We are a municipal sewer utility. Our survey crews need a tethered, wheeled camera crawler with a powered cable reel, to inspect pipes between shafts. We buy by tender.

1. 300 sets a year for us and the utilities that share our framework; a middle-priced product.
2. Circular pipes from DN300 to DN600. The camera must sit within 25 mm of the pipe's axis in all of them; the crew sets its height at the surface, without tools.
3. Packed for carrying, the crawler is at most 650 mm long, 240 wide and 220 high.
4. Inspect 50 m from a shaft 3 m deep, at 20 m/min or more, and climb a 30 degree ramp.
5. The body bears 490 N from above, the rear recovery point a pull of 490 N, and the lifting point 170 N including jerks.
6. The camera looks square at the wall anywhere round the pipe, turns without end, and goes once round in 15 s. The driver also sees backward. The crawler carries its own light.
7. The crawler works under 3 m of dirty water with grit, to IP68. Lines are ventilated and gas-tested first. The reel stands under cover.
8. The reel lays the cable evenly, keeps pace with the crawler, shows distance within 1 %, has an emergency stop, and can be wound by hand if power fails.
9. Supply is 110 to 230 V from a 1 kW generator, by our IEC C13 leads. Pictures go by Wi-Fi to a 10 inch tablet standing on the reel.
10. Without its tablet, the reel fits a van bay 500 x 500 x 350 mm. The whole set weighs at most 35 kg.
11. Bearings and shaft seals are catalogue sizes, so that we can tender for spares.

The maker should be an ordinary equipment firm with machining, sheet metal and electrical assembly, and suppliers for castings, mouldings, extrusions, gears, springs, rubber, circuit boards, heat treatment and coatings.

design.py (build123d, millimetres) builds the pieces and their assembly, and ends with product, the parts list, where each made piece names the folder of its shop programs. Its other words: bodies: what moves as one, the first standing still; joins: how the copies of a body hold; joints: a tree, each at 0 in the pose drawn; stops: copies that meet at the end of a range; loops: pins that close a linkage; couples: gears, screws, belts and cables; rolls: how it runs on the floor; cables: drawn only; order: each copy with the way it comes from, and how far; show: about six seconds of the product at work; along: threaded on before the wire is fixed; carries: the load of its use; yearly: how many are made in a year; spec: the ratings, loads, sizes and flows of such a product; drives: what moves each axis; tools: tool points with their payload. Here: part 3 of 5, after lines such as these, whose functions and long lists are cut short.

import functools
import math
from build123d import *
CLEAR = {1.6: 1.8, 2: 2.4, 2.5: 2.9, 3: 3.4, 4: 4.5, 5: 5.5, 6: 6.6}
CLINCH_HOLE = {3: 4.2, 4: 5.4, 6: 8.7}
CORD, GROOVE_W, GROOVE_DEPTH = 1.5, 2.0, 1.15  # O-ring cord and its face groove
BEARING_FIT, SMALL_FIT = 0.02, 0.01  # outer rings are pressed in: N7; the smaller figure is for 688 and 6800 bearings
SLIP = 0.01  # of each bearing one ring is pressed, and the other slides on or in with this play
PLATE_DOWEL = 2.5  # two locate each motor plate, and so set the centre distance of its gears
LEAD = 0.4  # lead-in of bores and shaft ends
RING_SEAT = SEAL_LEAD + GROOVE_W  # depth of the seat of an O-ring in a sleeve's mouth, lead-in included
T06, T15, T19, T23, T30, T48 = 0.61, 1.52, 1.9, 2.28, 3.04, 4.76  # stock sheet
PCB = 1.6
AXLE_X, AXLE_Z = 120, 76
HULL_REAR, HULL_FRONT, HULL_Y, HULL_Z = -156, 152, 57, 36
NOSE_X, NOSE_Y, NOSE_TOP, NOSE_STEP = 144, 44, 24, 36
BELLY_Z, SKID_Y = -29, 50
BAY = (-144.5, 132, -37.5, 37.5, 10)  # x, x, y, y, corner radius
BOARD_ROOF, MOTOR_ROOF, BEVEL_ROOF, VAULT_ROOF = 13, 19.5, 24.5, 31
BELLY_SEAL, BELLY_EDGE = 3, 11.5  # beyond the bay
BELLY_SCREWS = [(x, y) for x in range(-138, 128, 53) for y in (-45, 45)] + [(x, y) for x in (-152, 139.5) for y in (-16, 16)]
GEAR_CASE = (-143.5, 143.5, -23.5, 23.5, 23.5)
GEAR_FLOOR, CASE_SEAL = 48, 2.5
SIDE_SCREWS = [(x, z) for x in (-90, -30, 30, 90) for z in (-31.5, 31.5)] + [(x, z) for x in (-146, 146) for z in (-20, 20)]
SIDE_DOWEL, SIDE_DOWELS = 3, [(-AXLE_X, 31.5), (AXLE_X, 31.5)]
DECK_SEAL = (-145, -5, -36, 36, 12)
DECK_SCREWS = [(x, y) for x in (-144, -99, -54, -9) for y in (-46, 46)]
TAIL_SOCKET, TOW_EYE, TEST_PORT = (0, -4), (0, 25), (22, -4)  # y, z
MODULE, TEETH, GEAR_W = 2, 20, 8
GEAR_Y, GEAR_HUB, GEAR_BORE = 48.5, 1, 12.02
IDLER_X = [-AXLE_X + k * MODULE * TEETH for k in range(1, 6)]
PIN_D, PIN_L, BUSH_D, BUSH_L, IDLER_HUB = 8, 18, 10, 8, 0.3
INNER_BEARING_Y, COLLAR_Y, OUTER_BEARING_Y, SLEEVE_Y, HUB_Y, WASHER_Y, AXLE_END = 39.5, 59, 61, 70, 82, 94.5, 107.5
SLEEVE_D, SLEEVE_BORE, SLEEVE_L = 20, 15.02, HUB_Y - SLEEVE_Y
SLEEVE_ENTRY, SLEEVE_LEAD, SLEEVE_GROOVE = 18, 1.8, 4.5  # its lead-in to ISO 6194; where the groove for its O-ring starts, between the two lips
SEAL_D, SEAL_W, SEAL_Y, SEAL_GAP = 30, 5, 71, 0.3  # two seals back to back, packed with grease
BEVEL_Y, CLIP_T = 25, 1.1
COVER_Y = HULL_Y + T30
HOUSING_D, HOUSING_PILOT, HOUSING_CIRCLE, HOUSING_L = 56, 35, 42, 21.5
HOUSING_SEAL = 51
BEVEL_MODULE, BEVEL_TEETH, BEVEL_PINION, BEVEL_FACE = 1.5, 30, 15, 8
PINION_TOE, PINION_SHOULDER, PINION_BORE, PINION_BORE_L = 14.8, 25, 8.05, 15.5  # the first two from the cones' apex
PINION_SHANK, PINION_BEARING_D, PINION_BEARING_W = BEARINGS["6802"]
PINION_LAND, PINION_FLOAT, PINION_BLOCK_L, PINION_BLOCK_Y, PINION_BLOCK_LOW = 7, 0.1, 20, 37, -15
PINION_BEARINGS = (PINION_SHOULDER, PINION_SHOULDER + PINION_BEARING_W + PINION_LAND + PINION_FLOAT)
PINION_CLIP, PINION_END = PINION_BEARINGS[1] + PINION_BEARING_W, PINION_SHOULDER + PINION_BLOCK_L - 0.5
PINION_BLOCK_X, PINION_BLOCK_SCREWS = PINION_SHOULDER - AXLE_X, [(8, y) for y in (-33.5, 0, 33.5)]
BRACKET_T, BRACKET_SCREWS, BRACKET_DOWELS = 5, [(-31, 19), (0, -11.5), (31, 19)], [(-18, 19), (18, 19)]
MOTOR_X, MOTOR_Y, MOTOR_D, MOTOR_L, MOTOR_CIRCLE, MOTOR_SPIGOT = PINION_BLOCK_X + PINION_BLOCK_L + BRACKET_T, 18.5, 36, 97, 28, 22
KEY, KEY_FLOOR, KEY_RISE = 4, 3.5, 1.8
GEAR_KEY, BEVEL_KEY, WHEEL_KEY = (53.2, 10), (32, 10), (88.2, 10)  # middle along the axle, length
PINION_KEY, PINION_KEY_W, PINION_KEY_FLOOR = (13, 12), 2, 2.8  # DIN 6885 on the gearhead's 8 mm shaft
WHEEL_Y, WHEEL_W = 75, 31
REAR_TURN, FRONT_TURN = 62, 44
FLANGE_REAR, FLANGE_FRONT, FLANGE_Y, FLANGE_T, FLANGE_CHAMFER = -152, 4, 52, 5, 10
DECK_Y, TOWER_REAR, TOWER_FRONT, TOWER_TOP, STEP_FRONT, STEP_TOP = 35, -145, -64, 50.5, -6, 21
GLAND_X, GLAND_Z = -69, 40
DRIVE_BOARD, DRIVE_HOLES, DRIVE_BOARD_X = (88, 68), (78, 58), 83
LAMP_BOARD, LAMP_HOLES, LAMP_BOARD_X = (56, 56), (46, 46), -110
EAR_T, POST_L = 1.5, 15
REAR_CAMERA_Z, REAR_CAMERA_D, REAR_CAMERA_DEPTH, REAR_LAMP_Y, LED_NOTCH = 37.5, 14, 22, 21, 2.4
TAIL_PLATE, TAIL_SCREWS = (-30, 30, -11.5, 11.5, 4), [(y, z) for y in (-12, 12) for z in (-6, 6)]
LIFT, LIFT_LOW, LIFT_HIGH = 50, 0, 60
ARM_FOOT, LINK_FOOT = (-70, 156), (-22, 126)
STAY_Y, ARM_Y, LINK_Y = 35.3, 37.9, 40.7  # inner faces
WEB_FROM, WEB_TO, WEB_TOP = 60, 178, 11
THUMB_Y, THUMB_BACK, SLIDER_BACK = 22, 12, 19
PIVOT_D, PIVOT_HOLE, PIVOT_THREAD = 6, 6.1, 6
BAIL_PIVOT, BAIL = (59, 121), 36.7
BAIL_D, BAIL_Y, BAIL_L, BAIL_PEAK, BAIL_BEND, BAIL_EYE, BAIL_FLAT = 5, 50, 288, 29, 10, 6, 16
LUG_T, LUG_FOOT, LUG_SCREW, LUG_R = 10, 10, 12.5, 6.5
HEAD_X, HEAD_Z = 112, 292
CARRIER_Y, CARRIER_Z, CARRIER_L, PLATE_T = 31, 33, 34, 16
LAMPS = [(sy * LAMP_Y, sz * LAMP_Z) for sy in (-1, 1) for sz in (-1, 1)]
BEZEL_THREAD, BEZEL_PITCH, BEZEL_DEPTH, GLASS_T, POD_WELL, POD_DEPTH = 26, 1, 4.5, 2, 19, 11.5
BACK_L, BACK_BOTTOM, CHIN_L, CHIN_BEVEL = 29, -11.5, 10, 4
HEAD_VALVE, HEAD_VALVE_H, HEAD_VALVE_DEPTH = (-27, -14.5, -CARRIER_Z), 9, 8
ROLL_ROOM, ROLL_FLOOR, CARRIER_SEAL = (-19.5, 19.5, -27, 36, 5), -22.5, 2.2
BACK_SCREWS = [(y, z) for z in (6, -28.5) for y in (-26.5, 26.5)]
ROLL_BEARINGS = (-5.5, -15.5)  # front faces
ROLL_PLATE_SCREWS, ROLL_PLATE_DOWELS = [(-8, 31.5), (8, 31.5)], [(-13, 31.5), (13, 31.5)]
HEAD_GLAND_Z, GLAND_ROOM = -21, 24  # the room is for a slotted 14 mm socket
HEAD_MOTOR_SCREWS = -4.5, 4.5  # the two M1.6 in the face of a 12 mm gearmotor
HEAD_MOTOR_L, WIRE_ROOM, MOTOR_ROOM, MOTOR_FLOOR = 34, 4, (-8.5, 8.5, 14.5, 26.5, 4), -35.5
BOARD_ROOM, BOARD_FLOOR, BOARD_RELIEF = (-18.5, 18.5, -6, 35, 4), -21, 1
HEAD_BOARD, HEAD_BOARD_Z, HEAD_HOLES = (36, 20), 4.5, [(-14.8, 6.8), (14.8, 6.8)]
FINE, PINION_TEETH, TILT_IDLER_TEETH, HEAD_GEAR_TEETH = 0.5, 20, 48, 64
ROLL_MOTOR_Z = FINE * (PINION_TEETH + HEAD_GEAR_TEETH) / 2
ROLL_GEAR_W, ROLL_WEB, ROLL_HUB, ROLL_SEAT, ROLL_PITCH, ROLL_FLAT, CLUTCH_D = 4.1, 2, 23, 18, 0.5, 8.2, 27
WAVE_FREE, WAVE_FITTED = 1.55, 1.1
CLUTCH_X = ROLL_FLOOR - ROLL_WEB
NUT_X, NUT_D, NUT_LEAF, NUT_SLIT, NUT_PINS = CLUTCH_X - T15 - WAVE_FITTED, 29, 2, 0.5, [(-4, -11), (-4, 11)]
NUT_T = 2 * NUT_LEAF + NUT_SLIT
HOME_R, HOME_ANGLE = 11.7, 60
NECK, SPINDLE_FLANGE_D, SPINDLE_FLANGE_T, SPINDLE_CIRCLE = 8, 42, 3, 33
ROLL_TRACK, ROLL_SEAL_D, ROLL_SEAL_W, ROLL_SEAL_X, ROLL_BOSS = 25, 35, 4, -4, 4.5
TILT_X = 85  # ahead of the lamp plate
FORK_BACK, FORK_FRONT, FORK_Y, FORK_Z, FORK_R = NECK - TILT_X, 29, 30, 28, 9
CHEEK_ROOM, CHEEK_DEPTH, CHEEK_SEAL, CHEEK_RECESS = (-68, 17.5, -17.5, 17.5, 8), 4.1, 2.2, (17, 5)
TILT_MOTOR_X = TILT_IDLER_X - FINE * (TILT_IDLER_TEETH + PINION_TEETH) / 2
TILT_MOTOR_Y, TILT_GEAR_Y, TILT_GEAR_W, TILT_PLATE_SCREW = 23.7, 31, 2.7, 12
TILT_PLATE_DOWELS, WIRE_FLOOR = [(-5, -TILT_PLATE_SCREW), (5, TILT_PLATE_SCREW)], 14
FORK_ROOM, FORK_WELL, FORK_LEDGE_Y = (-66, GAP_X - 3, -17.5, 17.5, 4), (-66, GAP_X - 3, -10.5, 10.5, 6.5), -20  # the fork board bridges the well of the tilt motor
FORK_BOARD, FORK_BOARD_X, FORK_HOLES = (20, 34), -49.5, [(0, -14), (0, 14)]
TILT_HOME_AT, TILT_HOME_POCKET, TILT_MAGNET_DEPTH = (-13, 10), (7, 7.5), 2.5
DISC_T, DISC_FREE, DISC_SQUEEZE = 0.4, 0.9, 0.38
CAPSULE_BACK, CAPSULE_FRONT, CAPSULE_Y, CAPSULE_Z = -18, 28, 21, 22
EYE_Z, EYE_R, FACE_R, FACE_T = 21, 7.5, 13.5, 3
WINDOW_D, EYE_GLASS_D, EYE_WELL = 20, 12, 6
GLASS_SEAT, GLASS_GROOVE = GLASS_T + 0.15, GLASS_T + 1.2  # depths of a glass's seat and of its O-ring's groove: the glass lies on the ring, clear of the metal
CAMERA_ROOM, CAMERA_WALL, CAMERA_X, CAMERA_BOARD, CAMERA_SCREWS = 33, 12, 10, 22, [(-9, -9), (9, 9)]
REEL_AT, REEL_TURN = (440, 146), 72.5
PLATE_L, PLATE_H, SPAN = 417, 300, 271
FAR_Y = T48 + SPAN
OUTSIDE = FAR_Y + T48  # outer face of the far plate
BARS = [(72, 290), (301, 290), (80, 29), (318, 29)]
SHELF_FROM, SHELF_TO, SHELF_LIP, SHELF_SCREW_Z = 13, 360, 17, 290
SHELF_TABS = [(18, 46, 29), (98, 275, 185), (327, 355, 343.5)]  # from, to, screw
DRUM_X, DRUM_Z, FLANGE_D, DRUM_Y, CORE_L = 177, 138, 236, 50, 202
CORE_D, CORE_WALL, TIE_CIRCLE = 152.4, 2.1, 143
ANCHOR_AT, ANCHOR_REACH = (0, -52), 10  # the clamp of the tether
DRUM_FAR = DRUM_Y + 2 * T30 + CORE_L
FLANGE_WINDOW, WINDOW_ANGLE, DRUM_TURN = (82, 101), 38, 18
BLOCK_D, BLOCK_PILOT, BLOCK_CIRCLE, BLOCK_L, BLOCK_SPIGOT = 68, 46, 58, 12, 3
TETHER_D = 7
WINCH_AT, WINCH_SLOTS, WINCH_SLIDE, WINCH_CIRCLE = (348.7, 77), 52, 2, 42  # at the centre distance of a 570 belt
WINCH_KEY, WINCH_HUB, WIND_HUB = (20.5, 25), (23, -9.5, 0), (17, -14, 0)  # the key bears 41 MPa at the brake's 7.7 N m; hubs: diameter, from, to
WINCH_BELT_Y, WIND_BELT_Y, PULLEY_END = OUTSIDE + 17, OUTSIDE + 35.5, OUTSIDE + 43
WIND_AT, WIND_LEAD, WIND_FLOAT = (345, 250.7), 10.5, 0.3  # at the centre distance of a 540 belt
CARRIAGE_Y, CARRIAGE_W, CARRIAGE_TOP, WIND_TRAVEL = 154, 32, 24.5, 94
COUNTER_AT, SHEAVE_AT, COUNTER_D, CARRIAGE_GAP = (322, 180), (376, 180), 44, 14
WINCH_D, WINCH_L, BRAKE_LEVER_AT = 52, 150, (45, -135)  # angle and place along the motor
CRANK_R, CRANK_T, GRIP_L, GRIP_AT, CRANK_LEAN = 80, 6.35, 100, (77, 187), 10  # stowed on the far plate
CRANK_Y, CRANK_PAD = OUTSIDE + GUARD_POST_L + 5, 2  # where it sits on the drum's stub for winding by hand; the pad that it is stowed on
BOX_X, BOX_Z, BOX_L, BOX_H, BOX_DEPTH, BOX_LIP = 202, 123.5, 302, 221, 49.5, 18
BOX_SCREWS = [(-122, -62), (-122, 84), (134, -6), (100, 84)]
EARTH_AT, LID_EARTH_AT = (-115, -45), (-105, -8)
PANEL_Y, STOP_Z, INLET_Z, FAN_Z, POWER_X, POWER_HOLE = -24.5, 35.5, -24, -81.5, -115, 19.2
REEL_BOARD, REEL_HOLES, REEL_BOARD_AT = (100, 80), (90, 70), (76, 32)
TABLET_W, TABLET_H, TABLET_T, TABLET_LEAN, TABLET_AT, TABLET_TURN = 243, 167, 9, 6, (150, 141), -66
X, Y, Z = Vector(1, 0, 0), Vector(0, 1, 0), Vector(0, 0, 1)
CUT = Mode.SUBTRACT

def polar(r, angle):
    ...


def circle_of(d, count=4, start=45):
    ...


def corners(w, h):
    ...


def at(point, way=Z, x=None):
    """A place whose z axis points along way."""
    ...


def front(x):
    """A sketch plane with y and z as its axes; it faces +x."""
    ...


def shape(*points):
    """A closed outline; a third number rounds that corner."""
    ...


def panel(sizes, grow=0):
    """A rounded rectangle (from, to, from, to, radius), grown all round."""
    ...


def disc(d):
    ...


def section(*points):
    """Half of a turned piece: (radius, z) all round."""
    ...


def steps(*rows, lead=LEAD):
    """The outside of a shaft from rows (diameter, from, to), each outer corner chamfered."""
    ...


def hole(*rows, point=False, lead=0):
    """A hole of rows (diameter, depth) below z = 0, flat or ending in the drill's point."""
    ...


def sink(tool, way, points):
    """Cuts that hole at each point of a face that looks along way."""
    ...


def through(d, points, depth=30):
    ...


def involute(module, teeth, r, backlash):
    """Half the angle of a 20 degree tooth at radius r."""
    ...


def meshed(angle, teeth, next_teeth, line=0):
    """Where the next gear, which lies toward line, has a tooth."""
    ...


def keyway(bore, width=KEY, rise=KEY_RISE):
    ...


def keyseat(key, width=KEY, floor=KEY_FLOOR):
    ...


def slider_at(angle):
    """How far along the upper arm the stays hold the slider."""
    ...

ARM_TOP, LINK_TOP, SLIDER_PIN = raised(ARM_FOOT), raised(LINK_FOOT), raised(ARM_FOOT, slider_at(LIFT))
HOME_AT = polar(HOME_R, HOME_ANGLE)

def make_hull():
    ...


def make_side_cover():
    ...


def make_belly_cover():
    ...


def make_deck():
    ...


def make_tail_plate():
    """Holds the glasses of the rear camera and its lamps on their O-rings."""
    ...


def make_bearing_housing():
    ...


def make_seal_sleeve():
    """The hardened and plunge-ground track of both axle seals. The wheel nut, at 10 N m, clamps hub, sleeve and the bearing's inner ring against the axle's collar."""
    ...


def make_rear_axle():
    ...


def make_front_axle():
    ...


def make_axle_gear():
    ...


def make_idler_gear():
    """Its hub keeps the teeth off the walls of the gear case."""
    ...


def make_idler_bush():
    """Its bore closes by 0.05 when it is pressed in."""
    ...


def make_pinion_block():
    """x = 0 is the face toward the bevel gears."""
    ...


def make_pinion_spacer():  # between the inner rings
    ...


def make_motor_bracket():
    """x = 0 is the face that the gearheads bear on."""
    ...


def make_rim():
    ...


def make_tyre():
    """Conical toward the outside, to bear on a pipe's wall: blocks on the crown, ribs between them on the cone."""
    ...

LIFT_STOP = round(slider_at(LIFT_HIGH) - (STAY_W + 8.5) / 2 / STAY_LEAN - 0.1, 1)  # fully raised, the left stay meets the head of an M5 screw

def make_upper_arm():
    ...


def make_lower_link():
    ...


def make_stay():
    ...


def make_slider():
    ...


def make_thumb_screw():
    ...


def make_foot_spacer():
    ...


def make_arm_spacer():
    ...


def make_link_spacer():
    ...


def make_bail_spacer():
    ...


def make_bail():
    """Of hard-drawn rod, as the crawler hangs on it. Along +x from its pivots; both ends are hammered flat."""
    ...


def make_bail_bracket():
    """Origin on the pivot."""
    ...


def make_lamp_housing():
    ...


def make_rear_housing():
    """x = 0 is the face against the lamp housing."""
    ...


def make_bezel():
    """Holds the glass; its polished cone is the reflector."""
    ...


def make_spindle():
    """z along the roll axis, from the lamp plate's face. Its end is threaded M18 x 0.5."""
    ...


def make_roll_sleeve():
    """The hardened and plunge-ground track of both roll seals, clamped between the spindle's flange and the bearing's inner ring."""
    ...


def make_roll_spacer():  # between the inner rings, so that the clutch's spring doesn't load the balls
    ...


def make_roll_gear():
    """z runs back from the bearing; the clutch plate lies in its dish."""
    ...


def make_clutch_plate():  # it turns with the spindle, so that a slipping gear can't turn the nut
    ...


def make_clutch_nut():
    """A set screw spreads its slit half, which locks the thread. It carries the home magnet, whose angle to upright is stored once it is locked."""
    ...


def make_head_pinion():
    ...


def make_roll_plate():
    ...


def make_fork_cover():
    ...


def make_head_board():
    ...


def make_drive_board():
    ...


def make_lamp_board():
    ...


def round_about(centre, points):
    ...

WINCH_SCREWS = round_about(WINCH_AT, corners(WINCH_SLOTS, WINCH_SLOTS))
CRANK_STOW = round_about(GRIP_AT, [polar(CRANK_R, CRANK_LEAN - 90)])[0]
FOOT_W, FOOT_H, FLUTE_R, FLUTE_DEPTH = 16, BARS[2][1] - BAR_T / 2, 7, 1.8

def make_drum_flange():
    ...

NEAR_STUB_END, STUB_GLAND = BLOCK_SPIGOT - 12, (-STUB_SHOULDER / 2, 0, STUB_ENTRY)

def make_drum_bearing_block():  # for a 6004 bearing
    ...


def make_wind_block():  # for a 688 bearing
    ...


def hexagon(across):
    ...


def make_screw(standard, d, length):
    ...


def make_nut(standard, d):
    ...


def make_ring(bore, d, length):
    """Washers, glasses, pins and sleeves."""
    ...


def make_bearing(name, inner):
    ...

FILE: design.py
def make_shaft_seal(bore, d, width):
    with BuildPart() as p:
        revolve(section((bore / 2 + 0.3, 0), (d / 2, 0), (d / 2, width), (bore / 2 + 0.3, width), (bore / 2 + 0.3, 2.5), (bore / 2 - 0.2, 1.5), (bore / 2 + 0.3, 1)), Axis.Z)
    return p.part


@functools.cache
def make_o_ring(bore, cord=CORD):
    with BuildPart() as p:
        Torus((bore + cord) / 2, cord / 2)
    return p.part


def make_cover_o_ring(sizes, grow):
    """As it lies in its groove."""
    path = panel(sizes, grow).outer_wire()
    with BuildPart() as p:
        sweep(Plane(path @ 0, z_dir=path % 0) * disc(CORD), path)
    return p.part


def make_key(width, length):
    with BuildPart() as p:
        extrude(front(0) * panel((-width / 2, width / 2, -length / 2, length / 2, width / 2)), width)
    return p.part


def make_clip(bore, d, thickness, mouth):
    with BuildPart() as p:
        extrude(disc(d) - disc(bore), thickness)
        extrude(shape((0, -mouth / 2), (d, -mouth / 2), (d, mouth / 2), (0, mouth / 2)), thickness, mode=CUT)
    return p.part


def make_wave_spring(bore=18.4, d=CLUTCH_D, t=0.5, waves=3):
    """At its free height."""
    rise = (WAVE_FREE - t) / 2
    rims = [Edge.make_spline([(*polar(size / 2, a), rise * (1 + math.cos(math.radians(waves * a)))) for a in range(0, 360, 15)], periodic=True) for size in (bore, d)]
    with BuildPart() as p:
        add(Solid.extrude(Face.make_surface_from_curves(*rims), Z * t))
    return p.part


def make_disc_spring(bore=8.2, d=16, t=DISC_T):
    """At its free height."""
    with BuildPart() as p:
        revolve(section((d / 2, 0), (d / 2, t), (bore / 2, DISC_FREE), (bore / 2, DISC_FREE - t)), Axis.Z)
    return p.part


def make_shoulder_screw(length, d=PIVOT_D, thread=5, head=(10, 3)):
    """z = 0 is the shoulder's end."""
    r, top = head[0] / 2, length + head[1]
    with BuildPart() as p:
        revolve(section((0, -PIVOT_THREAD), (thread / 2, -PIVOT_THREAD), (thread / 2, 0), (d / 2 - 0.01, 0), (d / 2 - 0.01, length), (r, length), (r, top - 1), (r - 1, top), (0, top)), Axis.Z)
        extrude(Plane.XY.offset(top) * hexagon(d / 2), -2, mode=CUT)
    return p.part


def make_clinch_nut(d):
    across, height = {3: (6.3, 1.5), 4: (7.9, 2), 6: (11, 4)}[d]
    with BuildPart() as p:
        revolve(section((d / 2, -0.9), (CLINCH_HOLE[d] / 2, -0.9), (CLINCH_HOLE[d] / 2, 0), (across / 2, 0), (across / 2, height), (d / 2, height)), Axis.Z)
    return p.part


def make_post(length, stud=6):
    with BuildPart() as p:
        extrude(hexagon(5.5), length)
        extrude(disc(3), -stud)
        sink(hole((3, 7)), Z, [(0, 0, length)])
    return p.part


def make_knurled_screw():
    with BuildPart() as p:
        revolve(section((0, -18), *steps((6, -18, 0), (24, 0, 5)), (0, 5)), Axis.Z)
    return p.part


def make_knurled_pin():
    with BuildPart() as p:
        extrude(disc(4), CARRIAGE_W)
        extrude(Plane.XY.offset(CARRIAGE_W) * disc(4.1), -8)
    return p.part


def make_cable_clamp():
    """A P-clip; origin at its screw."""
    r, t = TETHER_D / 2, 0.8
    with BuildPart() as p:
        extrude(front(0) * Pos(ANCHOR_REACH, r + t) * disc(2 * (r + t)), 5, both=True)
        extrude(shape((-5, -5, 2), (5, -5, 2), (5, ANCHOR_REACH), (-5, ANCHOR_REACH)), 2 * t)
        extrude(front(0) * Pos(ANCHOR_REACH, r + t) * disc(TETHER_D), 5, both=True, mode=CUT)
        through(4.3, [(0, 0)])
    return p.part


def make_earth_lug():
    with BuildPart() as p:
        extrude(disc(8) + shape((0, -2), (9, -2), (9, 2), (0, 2)) - disc(4.3), 0.8)
        extrude(front(7) * Pos(0, 2) * disc(4), 6)
    return p.part


def make_gland(cable_d):
    """Tightened on its cable."""
    r = cable_d / 2
    with BuildPart() as p:
        revolve(section((r, -6), (6, -6), (6, 0), (6.5, 0), (6.5, 14), (5, 16), (r, 16)), Axis.Z)
        extrude(hexagon(14) - disc(cable_d), 3)
        extrude(Plane.XY.offset(6) * (hexagon(14) - disc(cable_d)), 7)
    return p.part


# ================================================================ bought units of the crawler
def make_bevel(teeth, mate, bore, hub, back, toe):
    """z from the apex of the pitch cone, with a tooth on +x."""
    m, cone = BEVEL_MODULE, math.atan2(teeth, mate)
    heel = m * math.hypot(teeth, mate) / 2
    small = (heel - BEVEL_FACE) / heel
    spot = lambda up, f=1: (f * (heel * math.sin(cone) + up * math.cos(cone)), f * (heel * math.cos(cone) - up * math.sin(cone)))
    virtual = teeth / math.cos(cone)
    flank = []
    for up in (-1.25 * m, -0.5 * m, 0, 0.5 * m, 1.3 * m):
        r = m * virtual / 2 + up
        across, height = polar(r, 180 / virtual - involute(m, virtual, r, 0.14))[::-1]
        flank.append((across, height - m * virtual / 2))
    outline = flank + [(-u, v) for u, v in flank[::-1]]
    gap = Solid.make_loft([Wire.make_polygon([(spot(v, f)[0], u * f, spot(v, f)[1]) for u, v in outline]) for f in (small - 0.1, 1.05)], ruled=True)
    rim = spot(-2 * m)
    with BuildPart() as p:
        revolve(section((bore / 2, toe), (spot(-1.6 * m, small)[0], toe), spot(m, small), spot(m), rim, (min(hub / 2, rim[0] - 0.1), rim[1] + 0.1), *back, (bore / 2, back[-1][1])), Axis.Z)
        add([Rot(0, 0, (k + 0.5) * 360 / teeth) * gap for k in range(teeth)], mode=CUT)
    return p.part


def make_bevel_gear():
    back = INNER_BEARING_Y - MOTOR_Y
    with BuildPart() as p:
        add(make_bevel(BEVEL_TEETH, BEVEL_PINION, 12.02, 22, [(11, back - 0.6), (8.5, back - 0.6), (8.5, back)], BEVEL_Y - MOTOR_Y))
        extrude(keyway(12), back, mode=CUT)
    return p.part

def make_bevel_pinion():
    """Solid under its teeth: the keyed bore ends in the shank, which is ground to k6."""
    r, floor, groove_r = (PINION_SHANK + SMALL_FIT) / 2, PINION_END - PINION_BORE_L, 14.3 / 2
    shank = [(8.5, PINION_SHOULDER), (r, PINION_SHOULDER), (r, PINION_CLIP), (groove_r, PINION_CLIP), (groove_r, PINION_CLIP + CLIP_T), (r, PINION_CLIP + CLIP_T), (r, PINION_END - LEAD), (r - LEAD, PINION_END)]
    with BuildPart() as p:
        add(make_bevel(BEVEL_PINION, BEVEL_TEETH, 0, 17, shank, PINION_TOE))
        sink(hole((PINION_BORE, PINION_BORE_L), lead=LEAD), Z, [(0, 0, PINION_END)])
        extrude(Plane.XY.offset(floor) * keyway(8, PINION_KEY_W, 1), PINION_BORE_L, mode=CUT)
    return p.part


def make_gearmotor(d, gearhead, length, spigot, shaft, screw, screws):
    """z = 0 is the mounting face."""
    r = d / 2
    with BuildPart() as p:
        revolve(section((0, -length), (r - 1, -length), (r, 1 - length), (r, -gearhead - 1), (r - 0.5, -gearhead - 0.5), (r, -gearhead), (r, 0), (spigot / 2, 0), (spigot / 2, 2),
                        (shaft / 2 + 0.03, 2), (shaft / 2 + 0.03, -12), (0, -12)), Axis.Z)
        sink(hole((screw, 2.2 * screw)), Z, [(x, y, 0) for x, y in screws])
    return p.part


def make_motor_shaft(d, length, inside=11.9, flat_from=4):
    with BuildPart() as p:
        extrude(Plane.XY.offset(-inside) * disc(d), inside + length)
        extrude(Plane.XY.offset(flat_from) * shape((d / 2 - 0.5, -d), (d, -d), (d, d), (d / 2 - 0.5, d)), length, mode=CUT)
    return p.part


def make_drive_motor():
    with BuildPart() as p:
        add(make_gearmotor(MOTOR_D, 37, MOTOR_L, MOTOR_SPIGOT, 8, 3, circle_of(MOTOR_CIRCLE)))
        extrude(Plane.XY.offset(-12) * disc(17), 3.2, mode=CUT)
    return p.part


def make_drive_motor_shaft():
    """Its planet carrier keeps it in the gearhead."""
    with BuildPart() as p:
        extrude(Plane.XY.offset(20) * disc(8), -31.9)
        extrude(Plane.XY.offset(-11.9) * disc(16), 3)
        extrude(keyseat(PINION_KEY, PINION_KEY_W, PINION_KEY_FLOOR), 2, mode=CUT)
    return p.part


def make_head_motor():
    """Gearbox, motor and encoder."""
    with BuildPart() as p:
        extrude(panel((-6, 6, -5, 5, 0.5)), -12)
        with BuildSketch(Plane.XY.offset(-12)):
            Circle(6)
            Rectangle(12, 10, mode=Mode.INTERSECT)
        extrude(amount=-15)
        extrude(Plane.XY.offset(-27) * panel((-6, 6, -5, 5, 1)), -3)
        extrude(Plane.XY.offset(-30) * disc(9), 30 - HEAD_MOTOR_L)
        extrude(disc(4), 0.7)
        sink(hole((3.06, 6.7)), Z, [(0, 0, 0.7)])
        sink(hole((1.6, 2.5)), Z, [(-4.5, 0, 0), (4.5, 0, 0)])
    return p.part


def make_slip_ring(d, length, flange, holes, screw, rotor):
    """The stator; z = 0 is the face of its flange that is screwed down."""
    with BuildPart() as p:
        extrude(disc(d), length)
        extrude(flange, T15)
        through(CLEAR[screw], holes)
        sink(hole((8.1, 10)), Z, [(0, 0, rotor + 10)])
    return p.part


def make_roll_slip_ring():
    return make_slip_ring(12.5, -17, panel((-12.5, 12.5, -7, 7, 7)), [(-9.5, 0), (9.5, 0)], 1.6, -17)


def make_drum_slip_ring():
    return make_slip_ring(22, 26, panel((-34, 34, -13, 13, 13)), circle_of(BLOCK_CIRCLE, 2, 0), 4, 0)


def make_module(size, body, ears, screw=3):
    """A cased converter or modem on its mounting plate."""
    with BuildPart() as p:
        extrude(panel((-size[0] / 2, size[0] / 2, -size[1] / 2, size[1] / 2, 3)), EAR_T)
        extrude(panel((-body[0] / 2, body[0] / 2, -body[1] / 2, body[1] / 2, 1.5)), body[2])
        through(CLEAR[screw], ears)
    return p.part


def make_camera():
    """A square board with an M12 lens; z = 0 is the board's face."""
    half = CAMERA_BOARD / 2
    with BuildPart() as p:
        extrude(panel((-half, half, -half, half, 1.5)), -PCB)
        revolve(section((0, -4), (8, -4), (8, -PCB), (7, -PCB), (7, 14.5), (4.5, 14.5), (0, 13.5)), Axis.Z)
        sink(hole((2.2, PCB)), Z, [(x, y, 0) for x, y in CAMERA_SCREWS])
    return p.part


def make_led(d, dome):
    with BuildPart() as p:
        revolve(section((0, 0), (d / 2, 0), (d / 2, PCB), (dome / 2, PCB), (dome / 2, PCB + 0.6), (dome / 4, PCB + 1.4), (0, PCB + 1.5)), Axis.Z)
    return p.part


def make_small_led():
    """Its leads come up through the notch, toward +x."""
    with BuildPart() as p:
        add(make_led(6.8, 3.4))
        extrude(panel((1.8, 5, -1.2, 1.2, 0.5)), PCB, mode=CUT)
    return p.part


def make_home_sensor():
    with BuildPart() as p:
        extrude(panel((-2, 2, -2.5, 2.5, 0.5)), 2.4)
    return p.part


def make_tail_socket():
    with BuildPart() as p:
        revolve(section((0, -14), (8, -14), (8, 0), (9, 0), (9, 16), (0, 16)), Axis.Z)
        extrude(hexagon(22), 5)
    return p.part


def make_tether_plug():
    """With its coupling nut and bend guard."""
    with BuildPart() as p:
        revolve(section((0, 16), (9, 16), (9, 7), (12, 7), (12, 24), (10, 26), (10, 40), (7, 42), (5, 63.5), (TETHER_D / 2, 63.5), (TETHER_D / 2, 30), (0, 30)), Axis.Z)
    return p.part


def make_tow_eye():
    with BuildPart() as p:
        revolve(section((0, -8), (3, -8), (3, 0), (7, 0), (5, 5), (0, 5)), Axis.Z)
        with Locations((0, 0, 12)):
            Torus(8.5, 2.5, rotation=(90, 0, 0))
    return p.part


def make_test_valve(height=14):
    with BuildPart() as p:
        revolve(section((0, -8), (4, -8), (4, 0), (4.5, 0), (4.5, height), (0, height)), Axis.Z)
        extrude(hexagon(11), 4)
    return p.part


# ================================================================ bought units of the reel
def brake_lever_place():
    angle, z = BRAKE_LEVER_AT
    return at((*polar(WINCH_D / 2, angle), z), (*polar(1, angle), 0), Z)


def make_winch_motor():
    with BuildPart() as p:
        add(make_gearmotor(WINCH_D, 55, WINCH_L, 32, 12, 5, circle_of(WINCH_CIRCLE, 4, 0)))
        add(brake_lever_place() * hole((5, 9)), mode=CUT)
    return p.part


def make_winch_motor_shaft():
    """The key drives and brakes; the set screw on the flat only holds the pulley in its place."""
    with BuildPart() as p:
        add(make_motor_shaft(12, 34.5))
        extrude(Rot(0, 0, 180) * keyseat(WINCH_KEY), KEY, mode=CUT)
    return p.part


def make_brake_lever():
    with BuildPart() as p:
        revolve(section((0, -8), (2.5, -8), (2.5, 0), (3.5, 0), (3.5, 18), (7, 21, 2), (7, 31, 4), (0, 31)), Axis.Z)
    return p.part


def pulley_r(pitch, teeth):
    """Outside radius of an HTD pulley."""
    return pitch * teeth / 2 / math.pi - 0.115 * pitch


def hub_screw(hub, r=None):
    """Where a pulley's set screw enters its hub, or passes the radius r."""
    return r or hub[0] / 2, 0, (hub[1] - 1.5) / 2


def make_pulley(pitch, teeth, width, bore, hub, key=None, screw=False):  # hub: diameter, from, to; key: width, rise, opposite the set screw if there is one
    r = pulley_r(pitch, teeth)
    with BuildPart() as p:
        extrude(Plane.XY.offset(-0.5) * disc(2 * r), width + 1)
        sink(hole((0.6 * pitch, width + 1)), Z, [(x, y, width + 0.5) for x, y in circle_of(2 * r - 0.25 * pitch, teeth, 0)])
        for z in (-1.5, width + 0.5):
            extrude(Plane.XY.offset(z) * disc(2 * r + 3), 1)
        extrude(Plane.XY.offset(hub[1]) * disc(hub[0]), hub[2] - hub[1])
        sink(hole((bore + 0.02, 60)), Z, [(0, 0, 30)])
        if key:
            extrude(Rot(0, 0, 180 * screw) * keyway(bore, *key), 30, both=True, mode=CUT)
        if screw:
            sink(hole((4, hub[0] / 2)), X, [hub_screw(hub)])
    return p.part


def make_belt(pitch, teeth, distance, width):
    def loop(thickness):
        a, b = (pulley_r(pitch, z) + thickness for z in teeth)
        lean = math.degrees(math.acos((a - b) / distance))
        near, far = lambda angle: polar(a, angle), lambda angle: (distance + polar(b, angle)[0], polar(b, angle)[1])
        return Wire([Edge.make_three_point_arc(near(lean), near(180), near(-lean)), Edge.make_line(near(-lean), far(-lean)),
                     Edge.make_three_point_arc(far(-lean), far(0), far(lean)), Edge.make_line(far(lean), near(lean))])
    with BuildPart() as p:
        extrude(Face(loop(0.4 * pitch), [loop(0.01)]), width, dir=Z)
    return p.part


def make_reversing_screw():
    end, shoulder = PULLEY_END - T48, 8 + WIND_FLOAT
    with BuildPart() as p:
        revolve(section((0, 3), *steps((8 - SLIP, 3, shoulder), (10, shoulder, 9), (16, 9, SPAN - 9), (10, SPAN - 9, SPAN - shoulder), (8 - SLIP, SPAN - shoulder, end), lead=0.2), (0, end)), Axis.Z)
        extrude(front(3.5) * shape((-5, end - 22), (5, end - 22), (5, end), (-5, end)), 1, mode=CUT)
    return p.part


def make_reversing_nut():
    with BuildPart() as p:
        extrude(disc(26) - disc(16.1), CARRIAGE_W / 2, both=True)
        sink(hole((4, 7)), Y, [(0, 13, 0)])
    return p.part


def make_tether_coil():
    turns = round(CORE_L / TETHER_D)
    step = (CORE_L - 0.4) / turns
    crest = lambda k: 92 + 12 * math.sin(math.pi * min(max(k / turns, 0), 1)) ** 0.7 + (1.2 if k % 4 == 1 else 0)
    joints = [(crest(k), 0.2 + k * step) for k in range(turns + 1)]
    edges = [Edge.make_three_point_arc(a, ((a[0] + b[0]) / 2 + 2.6, (a[1] + b[1]) / 2), b) for a, b in zip(joints, joints[1:])]
    edges += Wire.make_polygon([joints[-1], (CORE_D / 2, joints[-1][1]), (CORE_D / 2, joints[0][1]), joints[0]], close=False).edges()
    with BuildPart() as p:
        revolve(Plane.XZ * Face(Wire(edges)), Axis.Z)
    return p.part


def make_counter_encoder():
    with BuildPart() as p:
        extrude(panel((-13.5, 13.5, -9, 9, 4)), 2)
        extrude(disc(13), 8)
        extrude(disc(7), 5, mode=CUT)
        through(CLEAR[3], [(-10, 0), (10, 0)])
    return p.part


def make_stop_button():
    with BuildPart() as p:
        revolve(section((0, -8), (11, -8), (11, 0), (14.5, 0), (14.5, 4), (12, 5), (12, 9), (0, 9)), Axis.Z)
        with Locations((0, 0, -8)):
            Box(15, 15, 32, align=(Align.CENTER, Align.CENTER, Align.MAX))
    return p.part


def make_stop_head():
    with BuildPart() as p:
        revolve(section((0, 9), (15, 9), (15, 21), (20, 23), (20, 27, 1.5), (14, 28.6), (13.5, 28.2), (13, 28.7), (0, 29.5)), Axis.Z)
    return p.part


def make_power_button():
    with BuildPart() as p:
        revolve(section((0, -30), (7, -30), (7, -12), (9.5, -12), (9.5, 0), (11, 0), (11, 1), (10, 2), (7.5, 2), (7.5, 1.3), (7, 1.3), (7, 2), (0, 2)), Axis.Z)
    return p.part


def make_panel_nut(bore, across, height):
    with BuildPart() as p:
        extrude(hexagon(across) - disc(bore), height)
    return p.part


def make_inlet():
    with BuildPart() as p:
        extrude(shape((-24, -4, 2), (-15, -17, 2), (15, -17, 2), (24, -4, 2), (24, 4, 2), (15, 17, 2), (-15, 17, 2), (-24, 4, 2)), 3)
        extrude(panel((-14.5, 14.5, -16.5, 16.5, 2)), 5)
        extrude(panel((-13.7, 13.7, -15.2, 15.2, 2.5)), -20)
        extrude(Plane.XY.offset(5) * shape((-12, 14), (12, 14), (12, 3), (7, -2), (-7, -2), (-12, 3)), -17, mode=CUT)
        for x, y in ((-7, 8), (7, 8), (0, 4)):
            with Locations((x, y, -5)):
                Box(2, 4, 14)
        extrude(Plane.XY.offset(5) * panel((-11, 11, -14, -5, 1)), -0.8, mode=CUT)  # fuse drawer
        sink(hole((CLEAR[3], 3)), Z, [(-20, 0, 3), (20, 0, 3)])
    return p.part


def make_fan():
    with BuildPart() as p:
        extrude(panel((-20, 20, -20, 20, 3)) - disc(38), 10)
        extrude(disc(20), 9)
        for k in range(7):
            extrude(Plane.XY.offset(2) * Rot(0, 0, k * 360 / 7) * shape((9, -2), (18.3, 0), (17, 6), (9, 2)), 1)
        for angle in (45, 135):
            extrude(Rot(0, 0, angle) * shape((-20, -1), (20, -1), (20, 1), (-20, 1)), 1.5)
        through(3, corners(32, 32))
    return p.part


def make_fan_guard():
    with BuildPart() as p:
        extrude(panel((-22.5, 22.5, -22.5, 22.5, 3)), 7)
        extrude(disc(37), 5.5, mode=CUT)
        with BuildSketch():
            for r in (18.5, 14.5, 10.5):
                Circle(r)
                Circle(r - 2.5, mode=CUT)
            for angle in (0, 90):
                Rectangle(40, 1.5, rotation=angle, mode=CUT)
        extrude(amount=7, mode=CUT)
        sink(hole((6, 3), (CLEAR[3], 7)), Z, [(x, y, 7) for x, y in corners(32, 32)])
    return p.part


def make_aerial():
    """Folded down beside the box."""
    with BuildPart() as p:
        revolve(section((0, -7), (3.175, -7), (3.175, 0), (5, 0), (5, 15), (0, 15)), Axis.Z)
        extrude(Plane.YZ.offset(-2) * Pos(0, 10) * disc(9), -82)
    return p.part


SCREEN = (-109.5, 109.5, 16, 152.5, 0.5)
TABLET_FACE = Pos(0, 0, polar(TABLET_T, TABLET_LEAN)[1]) * Rot(90 - TABLET_LEAN, 0, 0)


def make_tablet():
    """Standing on its lower edge and its kickstand, the screen toward -y."""
    with BuildPart() as p:
        extrude(TABLET_FACE * panel((-TABLET_W / 2, TABLET_W / 2, 0, TABLET_H, 7)), -TABLET_T)
        extrude(TABLET_FACE * panel(SCREEN), -1, mode=CUT)
        extrude(TABLET_FACE * Pos(0, TABLET_H - 6) * disc(3.5), -1.5, mode=CUT)
        extrude(front(0) * shape((17, 100), (70, 0), (73, 0), (18, 104)), 50, both=True)  # kickstand
    return p.part


def make_screen():
    with BuildPart() as p:
        extrude(TABLET_FACE * panel(SCREEN), -1)
    return p.part


# ================================================================ places
SIDES = (1, -1)  # left, right
AXLES = [(s, x, turn) for s in SIDES for x, turn in ((-AXLE_X, REAR_TURN), (AXLE_X, FRONT_TURN))]
IDLERS = [(s, x, REAR_TURN if k % 2 else meshed(REAR_TURN, TEETH, TEETH)) for s in SIDES for k, x in enumerate(IDLER_X)]
SEATED = GROOVE_DEPTH / 2  # middle of a squeezed O-ring
HULL = Pos(0, 0, AXLE_Z)
DECK = Pos(0, 0, AXLE_Z + HULL_Z)
ARM = Pos(ARM_FOOT[0], 0, ARM_FOOT[1]) * Rot(0, -LIFT, 0)
SLIDER = ARM * Pos(slider_at(LIFT), 0, 0)
STAY_ANGLE = math.degrees(math.atan2(SLIDER_PIN[1] - LINK_FOOT[1], SLIDER_PIN[0] - LINK_FOOT[0]))
HEAD = Pos(HEAD_X, 0, HEAD_Z)
BACK = HEAD * Pos(-CARRIER_L, 0, 0)
FORK = HEAD * Pos(TILT_X, 0, 0)
CHEEK = FORK * at((0, 0, 0), Y)
TILT_MOTOR = CHEEK * Pos(TILT_MOTOR_X, 0, TILT_MOTOR_Y)
ROLL_MOTOR = BACK * at((0, 0, ROLL_MOTOR_Z), X)
CLUTCH_NUT = HEAD * at((NUT_X, 0, 0), -X, (0, -HOME_AT[0], -HOME_AT[1]))
FORK_BOARD_AT = FORK * at((FORK_BOARD_X, FORK_LEDGE_Y, 0), -Y)
TAIL = DECK * at((TOWER_REAR, 0, REAR_CAMERA_Z), -X)
TILT_IDLER_TURN = meshed(0, HEAD_GEAR_TEETH, TILT_IDLER_TEETH, 180)
HEAD_SHAFTS = [ROLL_MOTOR * Rot(0, 0, meshed(0, HEAD_GEAR_TEETH, PINION_TEETH, 90)), TILT_MOTOR * Rot(0, 0, meshed(TILT_IDLER_TURN, TILT_IDLER_TEETH, PINION_TEETH, 180))]
HEAD_MOTORS = [ROLL_MOTOR, TILT_MOTOR * Rot(0, 0, 90)]
REEL = Pos(*REEL_AT) * Rot(0, 0, REEL_TURN)
DRUM = REEL * at((DRUM_X, 0, DRUM_Z), Y) * Rot(0, 0, -DRUM_TURN)
BOX = REEL * at((BOX_X, 0, BOX_Z), -Y)
FLANGES = [DRUM * at((0, 0, DRUM_Y + T30), Z), DRUM * at((0, 0, DRUM_FAR - T30), -Z)]  # inner faces
PLATES = ((-1, 0, T48), (1, OUTSIDE, FAR_Y))  # way out, outer face, inner face
ANCHOR = DRUM * at((*ANCHOR_AT, DRUM_Y), -Z)
EARTHS = [BOX * Pos(*EARTH_AT), BOX * at((*LID_EARTH_AT, BOX_DEPTH + T15), -Z)]  # outer faces of box and lid


def flank(s, x, y, turn=0, z=AXLE_Z):
    """On the left or right side, z outward, x turned up from forward."""
    c, h = polar(1, turn)
    return at((x, s * y, z), s * Y, Vector(c, 0, h))


def link_place(s, inner, t, turn):
    return flank(-1, LINK_FOOT[0], inner if s < 0 else -inner - t, turn, LINK_FOOT[1])


def pivots(point, y):
    return [flank(s, point[0], y, 0, point[1]) for s in SIDES]


def motor_shaft(s, x):
    """On a drive motor's axis, turned so that the bevels mesh."""
    c, h = polar(1, (REAR_TURN % (360 / BEVEL_TEETH)) * BEVEL_TEETH / BEVEL_PINION + 180 / BEVEL_PINION)
    return at((x[0], s * MOTOR_Y, AXLE_Z), x[1], Vector(0, s * c, h))


def on_reel(point, y, s=1):
    return REEL * at((point[0], y, point[1]), s * Y)


def on_panel(z):
    return BOX * at((-BOX_L / 2, z, -PANEL_Y), -X, -Y)


def toward(a, b):
    return math.degrees(math.atan2(b[1] - a[1], b[0] - a[0]))


def belt_place(to, y):
    return on_reel((DRUM_X, DRUM_Z), y) * Rot(0, 0, -toward((DRUM_X, DRUM_Z), to))


CRANK = on_reel(CRANK_STOW, OUTSIDE + CRANK_PAD) * Rot(0, 0, -toward(CRANK_STOW, GRIP_AT))
WINCH = on_reel(WINCH_AT, OUTSIDE)


def screws(standard, d, length, places):
    return [place * make_screw(standard, d, length) for place in places]


if __name__ == "__main__":
    side_cover, housing, rear_axle, front_axle, axle_gear, idler, bush = make_side_cover(), make_bearing_housing(), make_rear_axle(), make_front_axle(), make_axle_gear(), make_idler_gear(), make_idler_bush()
    rim, tyre, bevel_gear, bevel_pinion, case_ring, cheek_ring = make_rim(), make_tyre(), make_bevel_gear(), make_bevel_pinion(), make_cover_o_ring(GEAR_CASE, CASE_SEAL), make_cover_o_ring(CHEEK_ROOM, CHEEK_SEAL)
    drive_motor, post, gland, head_motor, head_pinion = make_drive_motor(), make_post(POST_L), make_gland(TETHER_D), make_head_motor(), make_head_pinion()
    bezel, fork_cover, flange, bearing_block, wind_block = make_bezel(), make_fork_cover(), make_drum_flange(), make_drum_bearing_block(), make_wind_block()
    drive_posts = [HULL * at((DRIVE_BOARD_X + x, y, BOARD_ROOF - EAR_T), -Z) for x, y in corners(*DRIVE_HOLES)]
    lamp_posts = [DECK * Pos(LAMP_BOARD_X + x, y, EAR_T) for x, y in corners(*LAMP_HOLES)]
    lamps = [HEAD * at((0, y, z), X) for y, z in LAMPS]
    eyes = [FORK * at((CAPSULE_FRONT, 0, s * EYE_Z), X, -s * Z) for s in SIDES]
    rear_lamps = [TAIL * at((s * REAR_LAMP_Y, 0, 0), Z, Y) for s in SIDES]
    head_board, window_ring = BACK * at((BOARD_FLOOR, 0, HEAD_BOARD_Z), X), -(GLASS_T + GLASS_GROOVE) / 2
    cheeks = [FORK * at((0, 0, 0), s * Y) for s in SIDES]
    pinions = [motor_shaft(s, (-AXLE_X, X)) for s in SIDES]
    wind_blocks = [on_reel(WIND_AT, inner, -s) * Rot(0, 0, 90 + 90 * s) for s, _, inner in PLATES]
    blocks = [on_reel((DRUM_X, DRUM_Z), outer, s) for s, outer, _ in PLATES]
    tabs = [(s, outer, inner, (x, SHELF_SCREW_Z)) for s, outer, inner in PLATES for _, _, x in SHELF_TABS]
    feet = [REEL * Pos(x, T48 + SPAN / 2 + s * (SPAN - FOOT_W) / 2, 0) for x, _ in BARS[2:] for s in SIDES]
    winch_feet = [on_reel(point, OUTSIDE + T48) for point in WINCH_SCREWS]
    box_screws, earths = [BOX * Pos(x, y, T15) for x, y in BOX_SCREWS], [place * Pos(0, 0, T15) for place in EARTHS]
    board_holes = round_about(REEL_BOARD_AT, corners(*REEL_HOLES))
    (counter, sheave), tablet = (on_reel(point, CARRIAGE_Y) for point in (COUNTER_AT, SHEAVE_AT)), REEL * Pos(*TABLET_AT, PLATE_H) * Rot(0, 0, TABLET_TURN)
    assembly = Compound(children=[
        HULL * make_hull(),  # Hull-1
        *[flank(s, 0, HULL_Y) * side_cover for s in SIDES],  # Side cover
        *[flank(s, 0, HULL_Y - SEATED) * case_ring for s in SIDES],  # Side O-ring
        *[flank(s, 0, HULL_Y - 5.2) * Pos(x, z) * make_ring(0, SIDE_DOWEL, 8) for s in SIDES for x, z in SIDE_DOWELS],  # Side dowel
        *screws("ISO7380", 3, 8, [flank(s, 0, COVER_Y) * Pos(x, z) for s in SIDES for x, z in SIDE_SCREWS]),  # Side screw
        *[flank(s, x, COVER_Y) * housing for s, x, _ in AXLES],  # Bearing housing
        *[flank(s, x, COVER_Y + SEATED) * make_o_ring(HOUSING_SEAL - CORD) for s, x, _ in AXLES],  # Housing O-ring
        *screws("ISO10642", 3, 8, [flank(s, x, HULL_Y + 0.05) * at((u, v, 0), -Z) for s, x, _ in AXLES for u, v in circle_of(HOUSING_CIRCLE)]),  # Housing screw
        *[flank(s, x, y) * Rot(turn, 0, 0) * make_shaft_seal(SLEEVE_D, SEAL_D, SEAL_W) for s, x, _ in AXLES for y, turn in ((SEAL_Y, 0), (SEAL_Y + 2 * SEAL_W + SEAL_GAP, 180))],  # Axle seal
        *[flank(s, x, SLEEVE_Y) * make_seal_sleeve() for s, x, _ in AXLES],  # Seal sleeve
        *[flank(s, x, SLEEVE_Y + SLEEVE_GROOVE + GROOVE_W / 2) * make_o_ring(14.5) for s, x, _ in AXLES],  # Sleeve O-ring
        *[flank(s, x, INNER_BEARING_Y) * make_bearing("6001", False) for s, x, _ in AXLES],  # Hull bearing outer ring
        *[flank(s, x, INNER_BEARING_Y) * make_bearing("6001", True) for s, x, _ in AXLES],  # Hull bearing inner ring
        *[flank(s, x, OUTER_BEARING_Y) * make_bearing("6002", False) for s, x, _ in AXLES],  # Wheel bearing outer ring
        *[flank(s, x, OUTER_BEARING_Y) * make_bearing("6002", True) for s, x, _ in AXLES],  # Wheel bearing inner ring
        *[flank(s, x, 0, turn) * rear_axle for s, x, turn in AXLES[::2]],  # Rear axle
        *[flank(s, x, 0, turn) * front_axle for s, x, turn in AXLES[1::2]],  # Front axle
        *[flank(s, x, GEAR_KEY[0], turn) * Pos(KEY_FLOOR, 0) * make_key(KEY, GEAR_KEY[1]) for s, x, turn in AXLES],  # Gear key
        *[flank(s, x, WHEEL_KEY[0], turn) * Pos(KEY_FLOOR, 0) * make_key(KEY, WHEEL_KEY[1]) for s, x, turn in AXLES],  # Wheel key
        *[flank(s, x, BEVEL_KEY[0], turn) * Pos(KEY_FLOOR, 0) * make_key(KEY, BEVEL_KEY[1]) for s, x, turn in AXLES[::2]],  # Bevel key
        *[flank(s, x, GEAR_Y, turn) * axle_gear for s, x, turn in AXLES],  # Axle gear
        *[flank(s, x, HULL_Y - 0.2 - PIN_L) * make_ring(0, PIN_D, PIN_L) for s, x, _ in IDLERS],  # Idler pin
        *[flank(s, x, GEAR_Y, turn) * idler for s, x, turn in IDLERS],  # Idler gear
        *[flank(s, x, GEAR_Y - (BUSH_L - GEAR_W) / 2) * bush for s, x, _ in IDLERS],  # Idler bush
        *[flank(s, x, MOTOR_Y, turn) * bevel_gear for s, x, turn in AXLES[::2]],  # Bevel gear
        *[flank(s, x, BEVEL_Y - CLIP_T, 90) * make_clip(9, 18.5, CLIP_T, 7.6) for s, x, _ in AXLES[::2]],  # Bevel clip
        *[place * bevel_pinion for place in pinions],  # Bevel pinion
        *[place * Pos(0, 0, z) * make_bearing("6802", False) for place in pinions for z in PINION_BEARINGS],  # Pinion bearing outer ring
        *[place * Pos(0, 0, z) * make_bearing("6802", True) for place in pinions for z in PINION_BEARINGS],  # Pinion bearing inner ring
        *[place * Pos(0, 0, PINION_SHOULDER + PINION_BEARING_W) * make_pinion_spacer() for place in pinions],  # Pinion spacer
        *[place * Pos(0, 0, PINION_CLIP) * make_clip(14.3, 18, 1, 3) for place in pinions],  # Pinion circlip
        HULL * Pos(PINION_BLOCK_X, 0) * make_pinion_block(),  # Pinion block-1
        *screws("ISO4762", 4, 45, [HULL * at((PINION_BLOCK_X + x, y, PINION_BLOCK_LOW), -Z) for x, y in PINION_BLOCK_SCREWS]),  # Pinion block screw
        *[HULL * at((MOTOR_X - 2, y, z), -X) * make_ring(0, 3, 8) for y, z in BRACKET_DOWELS],  # Bracket dowel
        HULL * Pos(MOTOR_X, 0) * make_motor_bracket(),  # Motor bracket-1
        *[HULL * at((MOTOR_X, s * MOTOR_Y, 0), -X) * drive_motor for s in SIDES],  # Drive motor
        *[motor_shaft(s, (MOTOR_X, -X)) * make_drive_motor_shaft() for s in SIDES],  # Drive motor shaft
        *[motor_shaft(s, (MOTOR_X, -X)) * Pos(PINION_KEY_FLOOR, 0, PINION_KEY[0]) * make_key(PINION_KEY_W, PINION_KEY[1]) for s in SIDES],  # Pinion key
        *screws("ISO10642", 3, 10, [HULL * at((MOTOR_X - BRACKET_T + 0.05, s * MOTOR_Y + y, z), -X) for s in SIDES for y, z in circle_of(MOTOR_CIRCLE)]),  # Motor screw
        *screws("ISO4762", 3, 10, [HULL * at((MOTOR_X, y, z), X) for y, z in BRACKET_SCREWS]),  # Bracket screw
        *[flank(s, x, WHEEL_Y, turn) * rim for s, x, turn in AXLES],  # Rim
        *[flank(s, x, WHEEL_Y, turn) * tyre for s, x, turn in AXLES],  # Tyre
        *[flank(s, x, WASHER_Y) * make_ring(8.4, 20, 3) for s, x, _ in AXLES],  # Wheel washer
        *[flank(s, x, WASHER_Y + 3) * make_nut("ISO7040", 8) for s, x, _ in AXLES],  # Wheel nut
        HULL * at((HULL_REAR, *TAIL_SOCKET), -X) * make_tail_socket(),  # Tail socket-1
        HULL * at((HULL_REAR, *TAIL_SOCKET), -X) * make_tether_plug(),  # Tether plug-1
        HULL * at((HULL_REAR, *TOW_EYE), -X) * make_tow_eye(),  # Tow eye-1
        HULL * at((HULL_REAR, *TEST_PORT), -X) * make_test_valve(),  # Test valve-1
        HULL * at((DRIVE_BOARD_X, 0, BOARD_ROOF), -Z) * make_module((86, 66), (61, 50, 13), corners(*DRIVE_HOLES)),  # Converter-1
        DECK * Pos(LAMP_BOARD_X, 0) * make_module((54, 54), (52, 36, 13), corners(*LAMP_HOLES)),  # Modem-1
        *[place * post for place in drive_posts + lamp_posts],  # Board post
        HULL * at((DRIVE_BOARD_X, 0, BOARD_ROOF - EAR_T - POST_L), -Z) * make_drive_board(),  # Drive board-1
        DECK * Pos(LAMP_BOARD_X, 0, EAR_T + POST_L) * make_lamp_board(),  # Lamp board-1
        *screws("ISO7045", 3, 6, [place * Pos(0, 0, POST_L + PCB) for place in drive_posts + lamp_posts] + [BOX * Pos(x, y, 8 + PCB) for x, y in board_holes]),  # Board screw
        HULL * Pos(0, 0, BELLY_Z + SEATED) * make_cover_o_ring(BAY, BELLY_SEAL),  # Belly O-ring-1
        HULL * Pos(0, 0, BELLY_Z - T30) * make_belly_cover(),  # Belly cover-1

        *screws("ISO7380", 3, 8, [HULL * at((x, y, BELLY_Z - T30), -Z) for x, y in BELLY_SCREWS]),  # Belly screw
        DECK * Pos(0, 0, -SEATED) * make_cover_o_ring(DECK_SEAL, 0),  # Deck O-ring-1
        DECK * make_deck(),  # Deck-1
        *screws("ISO10642", 3, 10, [DECK * Pos(x, y, FLANGE_T - 0.05) for x, y in DECK_SCREWS]),  # Deck screw
        TAIL * Pos(0, 0, -REAR_CAMERA_DEPTH) * make_ring(0, REAR_CAMERA_D, 19.5),  # Rear camera-1
        TAIL * Pos(0, 0, -GLASS_T) * make_ring(0, WINDOW_D, GLASS_T),  # Rear camera glass-1
        TAIL * make_tail_plate(),  # Tail plate-1
        *screws("ISO7045", 2.5, 6, [TAIL * Pos(x, y, T23) for x, y in TAIL_SCREWS]),  # Tail screw
        *[place * gland for place in (DECK * at((GLAND_X, 0, GLAND_Z), X), BACK * at((-CHIN_L, 0, HEAD_GLAND_Z), -X), DRUM * at(STUB_GLAND, -X))],  # Gland
        # lift and bail
        ARM * make_upper_arm(),  # Upper arm-1
        *screws("ISO4762", 5, 8, [ARM * at((LIFT_STOP, ARM_Y, 0), -Y)]),  # Stop screw
        ARM * at((LIFT_STOP, ARM_Y + T19, 0), Y) * make_nut("ISO7040", 5),  # Stop nut-1
        SLIDER * make_slider(),  # Slider-1
        *[SLIDER * Pos(-THUMB_BACK, s * THUMB_Y, WEB_TOP) * make_thumb_screw() for s in SIDES],  # Thumb screw
        *[link_place(s, STAY_Y, T23, STAY_ANGLE) * make_stay() for s in SIDES],  # Stay
        *[link_place(s, LINK_Y, T30, LIFT) * make_lower_link() for s in SIDES],  # Lower link
        *[place * make_shoulder_screw(2.5) for place in pivots(ARM_FOOT, DECK_Y)],  # Arm foot screw
        *[place * make_shoulder_screw(5) for place in pivots(SLIDER_PIN, DECK_Y)],  # Slider screw
        *[place * make_shoulder_screw(9) for place in pivots(LINK_FOOT, DECK_Y) + pivots(ARM_TOP, CARRIER_Y)],  # Pivot screw
        *[place * make_shoulder_screw(13) for place in pivots(LINK_TOP, CARRIER_Y)],  # Link head screw
        *[place * make_foot_spacer() for place in pivots(LINK_FOOT, STAY_Y + T23 + 0.15)],  # Foot spacer
        *[place * make_arm_spacer() for place in pivots(ARM_TOP, CARRIER_Y + 0.1)],  # Arm spacer
        *[place * make_link_spacer() for place in pivots(LINK_TOP, CARRIER_Y + 0.1)],  # Link spacer
        *[Pos(BAIL_PIVOT[0], s * (NOSE_Y - LUG_T / 2), BAIL_PIVOT[1]) * make_bail_bracket() for s in SIDES],  # Bail bracket
        *screws("ISO4762", 4, 16, [HULL * Pos(BAIL_PIVOT[0] + x, y, NOSE_TOP + LUG_FOOT) for x, y in corners(2 * LUG_SCREW, 2 * NOSE_Y - LUG_T)]),  # Lug screw
        Pos(BAIL_PIVOT[0], 0, BAIL_PIVOT[1]) * Rot(0, BAIL - 180, 0) * make_bail(),  # Bail-1
        *[place * make_bail_spacer() for place in pivots(BAIL_PIVOT, NOSE_Y)],  # Bail spacer
        *[place * make_ring(4.3, 9, 0.5) for place in pivots(BAIL_PIVOT, BAIL_Y + 0.2 * BAIL_D)],  # Wave washer
        *screws("ISO7380", 4, 22, pivots(BAIL_PIVOT, BAIL_Y + 0.2 * BAIL_D + 0.5)),  # Bail screw
        *[place * Rot(180, 0, 0) * make_nut("DIN1587", 4) for place in pivots(BAIL_PIVOT, NOSE_Y - LUG_T)],  # Bail nut
        # lamp carrier
        HEAD * make_lamp_housing(),  # Lamp housing-1
        *[place * Pos(0, 0, -POD_DEPTH) * make_led(16, 5) for place in lamps],  # Main LED
        *[place * Pos(0, 0, -BEZEL_DEPTH - GLASS_T - SEATED) * make_o_ring(20) for place in lamps],  # Lamp O-ring
        *[place * Pos(0, 0, -BEZEL_DEPTH - GLASS_T) * make_ring(0, 24.6, GLASS_T) for place in lamps],  # Lamp glass
        *[place * bezel for place in lamps],  # Bezel
        BACK * make_rear_housing(),  # Rear housing-1
        BACK * at((SEATED, 0, 0), X) * make_cover_o_ring(ROLL_ROOM, CARRIER_SEAL),  # Carrier O-ring-1
        *screws("ISO4762", 3, 35, [BACK * at((-BACK_L, y, z), -X) for y, z in BACK_SCREWS[:2]]),  # Long carrier screw
        *screws("ISO4762", 3, 16, [BACK * at((-CHIN_L, y, z), -X) for y, z in BACK_SCREWS[2:]]),  # Short carrier screw
        HEAD * at(HEAD_VALVE, -Z, Y) * make_test_valve(HEAD_VALVE_H),  # Head valve-1
        head_board * make_head_board(),  # Head board-1
        *screws("ISO7045", 2, 5, [head_board * Pos(x, y, PCB) for x, y in HEAD_HOLES]),  # Head board screw
        *[place * Pos(0, 0, -EYE_WELL) * make_small_led() for place in eyes + rear_lamps],  # Small LED
        *[place * Pos(0, 0, -GLASS_T) * make_ring(0, EYE_GLASS_D, GLASS_T) for place in eyes + rear_lamps],  # Small glass
        *[HEAD * at((x, 0, 0), s * X) * make_shaft_seal(ROLL_TRACK, ROLL_SEAL_D, ROLL_SEAL_W) for x, s in ((ROLL_SEAL_X, 1), (ROLL_SEAL_X + 2 * ROLL_SEAL_W + SEAL_GAP, -1))],  # Roll seal
        HEAD * at((ROLL_BEARINGS[0], 0, 0), X) * make_roll_sleeve(),  # Roll sleeve-1
        HEAD * at((NECK - SPINDLE_FLANGE_T - RING_SEAT + GROOVE_W / 2, 0, 0), X) * make_o_ring(19.5),  # Roll sleeve O-ring-1
        *[HEAD * at((x, 0, 0), -X) * make_bearing("6804", False) for x in ROLL_BEARINGS],  # Roll bearing outer ring
        *[HEAD * at((x, 0, 0), -X) * make_bearing("6804", True) for x in ROLL_BEARINGS],  # Roll bearing inner ring
        HEAD * at((0, 0, 0), X) * make_spindle(),  # Spindle-1
        HEAD * at((ROLL_BEARINGS[1], 0, 0), X) * make_roll_spacer(),  # Roll spacer-1
        HEAD * at((ROLL_FLOOR, 0, 0), -X) * make_roll_gear(),  # Roll gear-1
        HEAD * at((CLUTCH_X - T15, 0, 0), X) * make_clutch_plate(),  # Clutch plate-1
        HEAD * at((CLUTCH_X - T15 - (WAVE_FREE + WAVE_FITTED) / 2, 0, 0), X) * make_wave_spring(),  # Roll clutch spring-1
        CLUTCH_NUT * make_clutch_nut(),  # Clutch nut-1
        *screws("ISO4026", 2, 2.5, [CLUTCH_NUT * Pos(HOME_R, 0, NUT_T)]),  # Clutch lock screw
        *[place * make_ring(0, 3, 2) for place in (CLUTCH_NUT * at((-HOME_R, 0, NUT_T), -Z), FORK * at((TILT_HOME_AT[0], TILT_MAGNET_DEPTH - CAPSULE_Y, TILT_HOME_AT[1]), -Y))],  # Home magnet
        *[place * make_home_sensor() for place in (BACK * at((0, *HOME_AT), -X), FORK * at((TILT_HOME_AT[0], TILT_HOME_POCKET[1] - FORK_Y, TILT_HOME_AT[1]), -Y))],  # Home sensor
        *[place * make_ring(0, PLATE_DOWEL, 6) for place in [BACK * at((0, y, z), X) for y, z in ROLL_PLATE_DOWELS] + [TILT_MOTOR * at((x, y, T15), -Z) for x, y in TILT_PLATE_DOWELS]],  # Plate dowel
        BACK * at((0, 0, 0), X) * make_roll_plate(),  # Roll plate-1
        BACK * at((0, 0, 0), -X) * make_roll_slip_ring(),  # Head slip ring-1
        BACK * at((7.1, 0, 0), X) * make_ring(0, 8, 18),  # Head slip ring rotor-1
        *screws("ISO7045", 1.6, 3, [BACK * at((-T15, s * 9.5, 0), -X) for s in SIDES]),  # Slip ring screw
        *[place * head_motor for place in HEAD_MOTORS],  # Head motor
        *[place * make_motor_shaft(3, 10, 5.9, 2) for place in HEAD_SHAFTS],  # Head motor shaft
        *[place * Pos(0, 0, 3) * head_pinion for place in HEAD_SHAFTS],  # Head pinion
        *screws("ISO4026", 2, 3, [place * at((4, 0, 5.1), X) for place in HEAD_SHAFTS]),  # Head set screw
        *screws("ISO7045", 1.6, 3, [place * Pos(x, 0, T15) for place in HEAD_MOTORS for x in HEAD_MOTOR_SCREWS]),  # Head motor screw
